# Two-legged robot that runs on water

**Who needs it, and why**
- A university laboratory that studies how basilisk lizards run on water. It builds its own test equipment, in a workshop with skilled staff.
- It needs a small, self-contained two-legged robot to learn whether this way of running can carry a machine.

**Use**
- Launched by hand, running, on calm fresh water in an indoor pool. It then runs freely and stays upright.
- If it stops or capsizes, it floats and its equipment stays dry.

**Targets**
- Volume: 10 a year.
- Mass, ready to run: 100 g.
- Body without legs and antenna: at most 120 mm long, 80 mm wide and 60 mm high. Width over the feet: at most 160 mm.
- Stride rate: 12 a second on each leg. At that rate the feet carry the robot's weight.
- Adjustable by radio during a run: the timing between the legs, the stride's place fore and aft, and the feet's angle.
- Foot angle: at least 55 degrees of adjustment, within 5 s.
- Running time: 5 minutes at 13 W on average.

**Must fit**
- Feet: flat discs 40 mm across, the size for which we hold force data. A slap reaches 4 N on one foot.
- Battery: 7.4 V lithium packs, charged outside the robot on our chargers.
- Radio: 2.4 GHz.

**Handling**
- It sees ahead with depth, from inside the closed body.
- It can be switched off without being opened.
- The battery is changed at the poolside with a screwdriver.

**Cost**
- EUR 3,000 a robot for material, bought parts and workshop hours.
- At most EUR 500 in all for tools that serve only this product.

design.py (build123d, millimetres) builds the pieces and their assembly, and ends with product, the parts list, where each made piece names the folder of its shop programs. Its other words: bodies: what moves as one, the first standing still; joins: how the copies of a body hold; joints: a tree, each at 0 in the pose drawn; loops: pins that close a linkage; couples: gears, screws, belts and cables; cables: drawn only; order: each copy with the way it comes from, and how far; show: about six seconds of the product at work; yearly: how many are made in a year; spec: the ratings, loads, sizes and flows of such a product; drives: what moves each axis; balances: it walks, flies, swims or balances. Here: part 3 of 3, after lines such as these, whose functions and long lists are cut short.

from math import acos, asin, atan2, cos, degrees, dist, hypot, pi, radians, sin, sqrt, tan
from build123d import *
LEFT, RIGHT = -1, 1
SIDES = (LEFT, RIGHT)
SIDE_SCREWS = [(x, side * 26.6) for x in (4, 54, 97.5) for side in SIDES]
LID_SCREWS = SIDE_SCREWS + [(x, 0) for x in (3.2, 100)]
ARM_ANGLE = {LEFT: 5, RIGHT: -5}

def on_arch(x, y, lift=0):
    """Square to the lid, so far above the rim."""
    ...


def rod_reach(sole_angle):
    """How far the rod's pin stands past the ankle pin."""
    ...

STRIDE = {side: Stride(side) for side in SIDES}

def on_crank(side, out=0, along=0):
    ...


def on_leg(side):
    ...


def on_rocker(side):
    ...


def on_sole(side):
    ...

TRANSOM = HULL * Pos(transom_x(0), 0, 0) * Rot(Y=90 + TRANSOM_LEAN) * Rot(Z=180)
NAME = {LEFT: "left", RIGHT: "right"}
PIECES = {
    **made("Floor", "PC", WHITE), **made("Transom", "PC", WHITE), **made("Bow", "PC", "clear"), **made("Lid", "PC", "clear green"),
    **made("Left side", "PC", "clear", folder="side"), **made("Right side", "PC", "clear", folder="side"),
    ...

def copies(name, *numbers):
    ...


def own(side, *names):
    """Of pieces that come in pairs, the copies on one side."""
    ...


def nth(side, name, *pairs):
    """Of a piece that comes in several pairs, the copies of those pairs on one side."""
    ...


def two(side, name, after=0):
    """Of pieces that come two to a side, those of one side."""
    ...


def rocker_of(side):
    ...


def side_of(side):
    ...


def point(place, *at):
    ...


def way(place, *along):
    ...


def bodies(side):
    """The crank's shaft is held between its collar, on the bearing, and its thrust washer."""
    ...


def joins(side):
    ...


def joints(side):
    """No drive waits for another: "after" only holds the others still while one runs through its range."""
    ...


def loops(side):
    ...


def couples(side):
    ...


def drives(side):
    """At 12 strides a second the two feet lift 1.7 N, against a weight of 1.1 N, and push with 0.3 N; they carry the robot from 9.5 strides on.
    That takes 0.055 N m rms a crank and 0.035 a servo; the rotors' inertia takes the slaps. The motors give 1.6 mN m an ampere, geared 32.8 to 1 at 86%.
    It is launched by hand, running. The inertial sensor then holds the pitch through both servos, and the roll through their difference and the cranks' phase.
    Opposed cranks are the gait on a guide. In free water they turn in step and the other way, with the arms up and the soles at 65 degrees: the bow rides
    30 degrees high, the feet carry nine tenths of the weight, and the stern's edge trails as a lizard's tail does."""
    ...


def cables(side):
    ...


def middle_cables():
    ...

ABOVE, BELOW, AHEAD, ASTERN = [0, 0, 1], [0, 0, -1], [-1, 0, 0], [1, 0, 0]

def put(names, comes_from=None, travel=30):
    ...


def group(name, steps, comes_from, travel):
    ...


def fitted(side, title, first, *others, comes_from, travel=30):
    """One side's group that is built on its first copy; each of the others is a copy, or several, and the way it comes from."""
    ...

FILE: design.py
def pod_steps(side):
    """A sleeve on its inner ring presses the ball bearing onto the crank shaft; the shaft then goes into the gear plate, whose light fit the balls can bear.
    The gears are greased, and the whole drive is tried before it is bonded in its pod."""
    outboard, inboard, (first_wheel, second_wheel) = [0, side, 0], [0, -side, 0], nth(side, "Layshaft wheel", 0, 1)
    plate = [
        put(own(side, "Gear plate")), put(own(side, "Shaft seal", "Angle sensor"), inboard, 35),
        *fitted(side, "crank shaft", own(side, "Crank shaft"), (own(side, "Output wheel"), inboard), (own(side, "Magnet"), outboard),
                (own(side, "Bearing inner ring", "Bearing outer ring"), outboard), comes_from=inboard),
    ]
    drive = [
        put(own(side, "Motor mount")), put(two(side, "Pillar"), outboard, 10),
        *fitted(side, "motor", own(side, "Motor stator", "Motor rotor"), (own(side, "Motor pinion"), outboard), comes_from=inboard),
        put(two(side, "Motor screw"), outboard, 15),
        *fitted(side, "first layshaft", own(side, "First layshaft"), (first_wheel, inboard), comes_from=outboard),
        *fitted(side, "second layshaft", own(side, "Second layshaft"), (second_wheel, inboard), comes_from=outboard),
        *group(f"{NAME[side]} gear plate", plate, outboard, 30),
    ]
    pod = [put(own(side, "Motor pod")), *group(f"{NAME[side]} drive", drive, outboard, 35)]
    return [*group(f"{NAME[side]} pod", pod, ABOVE, 30), put(two(side, "Short screw", 2), BELOW)]


def stack_steps(side):
    outboard = [0, side, 0]
    return [put(own(side, "Controller board"), BELOW),
            *fitted(side, "servo", own(side, "Servo cradle"), (own(side, "Servo", "Servo output"), outboard), (own(side, "Servo mount"), outboard), comes_from=ABOVE),
            put(own(side, "Trim board"), ABOVE), put(own(side, "Controller case"), ABOVE)]


def side_steps(side):
    """The side goes on over shaft and nose; then arm and crank."""
    outboard, inboard = [0, side, 0], [0, -side, 0]
    return [
        *fitted(side, "side", side_of(side), (own(side, "Cable grommet"), outboard), comes_from=outboard),
        *fitted(side, "servo shaft", own(side, "Servo shaft"), (own(side, "Servo seal"), outboard), comes_from=outboard),
        *fitted(side, "arm", own(side, "Servo arm"), (nth(side, "Pivot bush", 2), outboard), (nth(side, "Pivot bush", 3), inboard), comes_from=outboard),
        put(own(side, "Horn screw", "Thrust washer"), outboard, 20),
        *fitted(side, "crank", own(side, "Crank"), (nth(side, "Pivot bush", 0), outboard), (nth(side, "Pivot bush", 1), inboard), comes_from=outboard),
        put(own(side, "Cross pin"), way(on_crank(side), 0, -side, 0), 10),
    ]


def leg_steps(side):
    name, outboard, inboard = NAME[side], [0, side, 0], [0, -side, 0]
    up_leg, down_leg, forward = (way(on_leg(side), *along) for along in ((1, 0, 0), (-1, 0, 0), (0, 1, 0)))
    under_sole = way(on_sole(side), 0, 0, 1)
    actuator = [put(own(side, "Actuator tube")), *fitted(side, "rod guide", own(side, "Rod guide"), (own(side, "Wiper"), up_leg), comes_from=up_leg),
                *fitted(side, "ankle drive", own(side, "Ankle rod"), (own(side, "Ankle motor", "Lead screw"), up_leg), comes_from=up_leg, travel=50),
                put(own(side, "Actuator cap"), up_leg)]
    steps = [
        put(own(side, "Leg bar")), put(own(side, "Crank pin"), outboard), *group(f"{name} actuator", actuator, forward, 20),
        *fitted(side, "foot", own(side, "Ankle bracket"), (own(side, "Foot"), under_sole), (two(side, "Foot screw"), under_sole),
                (own(side, "Sole"), under_sole), comes_from=down_leg),
        put(own(side, "Ankle pin", "Rod pin"), outboard, 15),
        *fitted(side, "rocker", rocker_of(side), (own(side, "Rocker pin"), inboard), comes_from=way(on_rocker(side), 1, 0, 0)),
        put(own(side, "Knee pin"), outboard, 15),
    ]
    return [*group(f"{name} leg", steps, outboard, 30), put(nth(side, "E-clip", 0, 1), ABOVE, 10)]


def round_the_lid(name):
    """The three copies along each side, square to the arch, then the two on its crown."""
    return [*[put(nth(side, name, 0, 1, 2), way(on_arch(*SIDE_SCREWS[SIDES.index(side)]), 0, 0, 1), 10) for side in SIDES],
            put(copies(name, *range(len(SIDE_SCREWS) + 1, len(LID_SCREWS) + 1)), ABOVE, 10)]


def strides(turns, arm_angle, sole_angle, seconds, lag=0):
    """Both cranks run on to so many turns, the right one with a lag, while servos and ankles take up their angles."""
    move = {f"{NAME[side]} {joint}": value for side in SIDES for joint, value in (
        ("crank", 360 * turns + (lag if side == RIGHT else 0)), ("servo", arm_angle - ARM_ANGLE[side]), ("rod", rod_reach(sole_angle) - STRIDE[side].reach))}
    return {"move": move, "seconds": seconds, "steady": True}


RADIO_STEPS = [
    put("Radio case-1"),
    *[step for side in SIDES for step in fitted(side, "camera", own(side, "Camera housing"), (own(side, "Camera board", "Camera lens"), ASTERN), comes_from=AHEAD)],
    put("Antenna-1", ABOVE), put("Radio board-1", ASTERN), put(copies("Short screw", 1, 2), ASTERN),
]
CHASSIS_STEPS = [
    put("Carrier-1"), *group("radio", RADIO_STEPS, AHEAD, 20), put(copies("Long screw", 1, 2), ASTERN, 15), *pod_steps(LEFT), *pod_steps(RIGHT),
    *stack_steps(LEFT), *stack_steps(RIGHT), put("Power board-1", BELOW), put(copies("Short screw", 7, 8), BELOW),
]

product = {
    "name": "Two-legged",
    "yearly": 10,
    "pieces": PIECES,
    "bodies": {"hull": ["Frame-1"], **bodies(LEFT), **bodies(RIGHT)},
    "joins": [
        *[[copy, "Frame-1", "glue"] for copy in ("Floor-1", "Bow-1", "Transom-1")],
        *[[copy, "Rim-1", "glue"] for copy in ("Bow-1", "Transom-1", *copies("Lid insert", *range(1, len(LID_SCREWS) + 1)))],
        *[[copy, "Floor-1", "glue"] for copy in ("Battery box-1", "Battery pad-1", "Bilge probe-1")],
        *[[copy, "Battery box-1", "glue"] for copy in ("Bilge probe-1", "Carrier-1")], ["Motor pod-1", "Motor pod-2", "glue"],
        ["Transom-1", "Floor-1", "glue"],
        ["Battery pad-1", "Battery-1", "glue"], ["Antenna-1", "Radio case-1", "glue"], ["Gasket-1", "Lid-1", "glue"],
        ["Antenna grommet-1", "Lid-1", "snap"], ["Breather-1", "Lid-1", "glue"], *joins(LEFT), *joins(RIGHT),
    ],
    "joints": joints(LEFT) + joints(RIGHT),
    "loops": loops(LEFT) + loops(RIGHT),
    "couples": couples(LEFT) + couples(RIGHT),
    "drives": drives(LEFT) + drives(RIGHT),
    "balances": True,
    # Rails: 7.4 V, 6.3 A at most and 1.8 A on average, from the battery's plug through the power board's 7 A fuse and high-side switch, to the four
    #   controllers, the servos and, fused again, the radio board; 3.3 V, 2 A from the radio board's converter to the processor and all sensors.
    # Stop: a magnetic latch on the power board, worked by a magnet through the hull, opens the high-side switch and so cuts every drive.
    # The battery is unplugged for charging, and lifted out through the deck's hatch.
    # Crank motors, held to 3 A a phase and 2.2 A from the rail: power board -> 5-way lead -> lower controllers -> three phase leads on the same 3 A plug.
    #   The processor reads their speed, and stops one that stalls. Angle sensors: a 4-core lead each to the power board, with an I2C bus of its own.
    # Ankle steppers, 0.12 A a phase: power board -> 5-way lead -> upper controllers -> 4-core cable along arm, rocker and leg. They count from their inner stop.
    #   Each steps only while its foot is out of the water.
    # Servos, 0.7 A peak: 3-core leads from the power board. Bilge probe: a 2-core lead.
    # Radio board, with the processor and the inertial sensor: 24-way flat cable to the power board, a 6-way lead to each camera, a coaxial lead to the antenna.
    "cables": cables(LEFT) + cables(RIGHT) + middle_cables(),
    # For service the lid comes off. Sides and deck are bonded with a silicone that peels.
    "order": [
        put("Frame-1"), put("Floor-1", BELOW, 10), put("Transom-1", way(TRANSOM, 0, 0, 1), 10), put("Bow-1", AHEAD, 40),
        *group("box", [put("Battery box-1"), put("Bilge probe-1", ASTERN)], ABOVE, 50), put("Battery pad-1", ABOVE, 50), put("Battery-1", ABOVE, 50),
        *group("chassis", CHASSIS_STEPS, ABOVE, 50), *group("rim", [put("Rim-1"), *round_the_lid("Lid insert")], ABOVE, 50),
        *side_steps(LEFT), *side_steps(RIGHT), *leg_steps(LEFT), *leg_steps(RIGHT),
        *group("lid", [put("Lid-1"), put(["Gasket-1", "Breather-1"], BELOW, 10), put("Antenna grommet-1", ABOVE, 10)], ABOVE, 50), *round_the_lid("Lid screw"),
    ],
    "show": [strides(4, -15, 20, 2), strides(9, 75, 65, 2.5), strides(5, 75, 65, 2, lag=180)],
    "spec": {
        "grams": 100,
        "volts": 7.4, "watts": 13, "run_hours": 0.08,
        "loads": [{"on": own(side, "Foot")[0], "newtons": 4, "way": way(on_sole(side), 0, 0, -1), "at": point(on_sole(side))} for side in SIDES],
    },
}
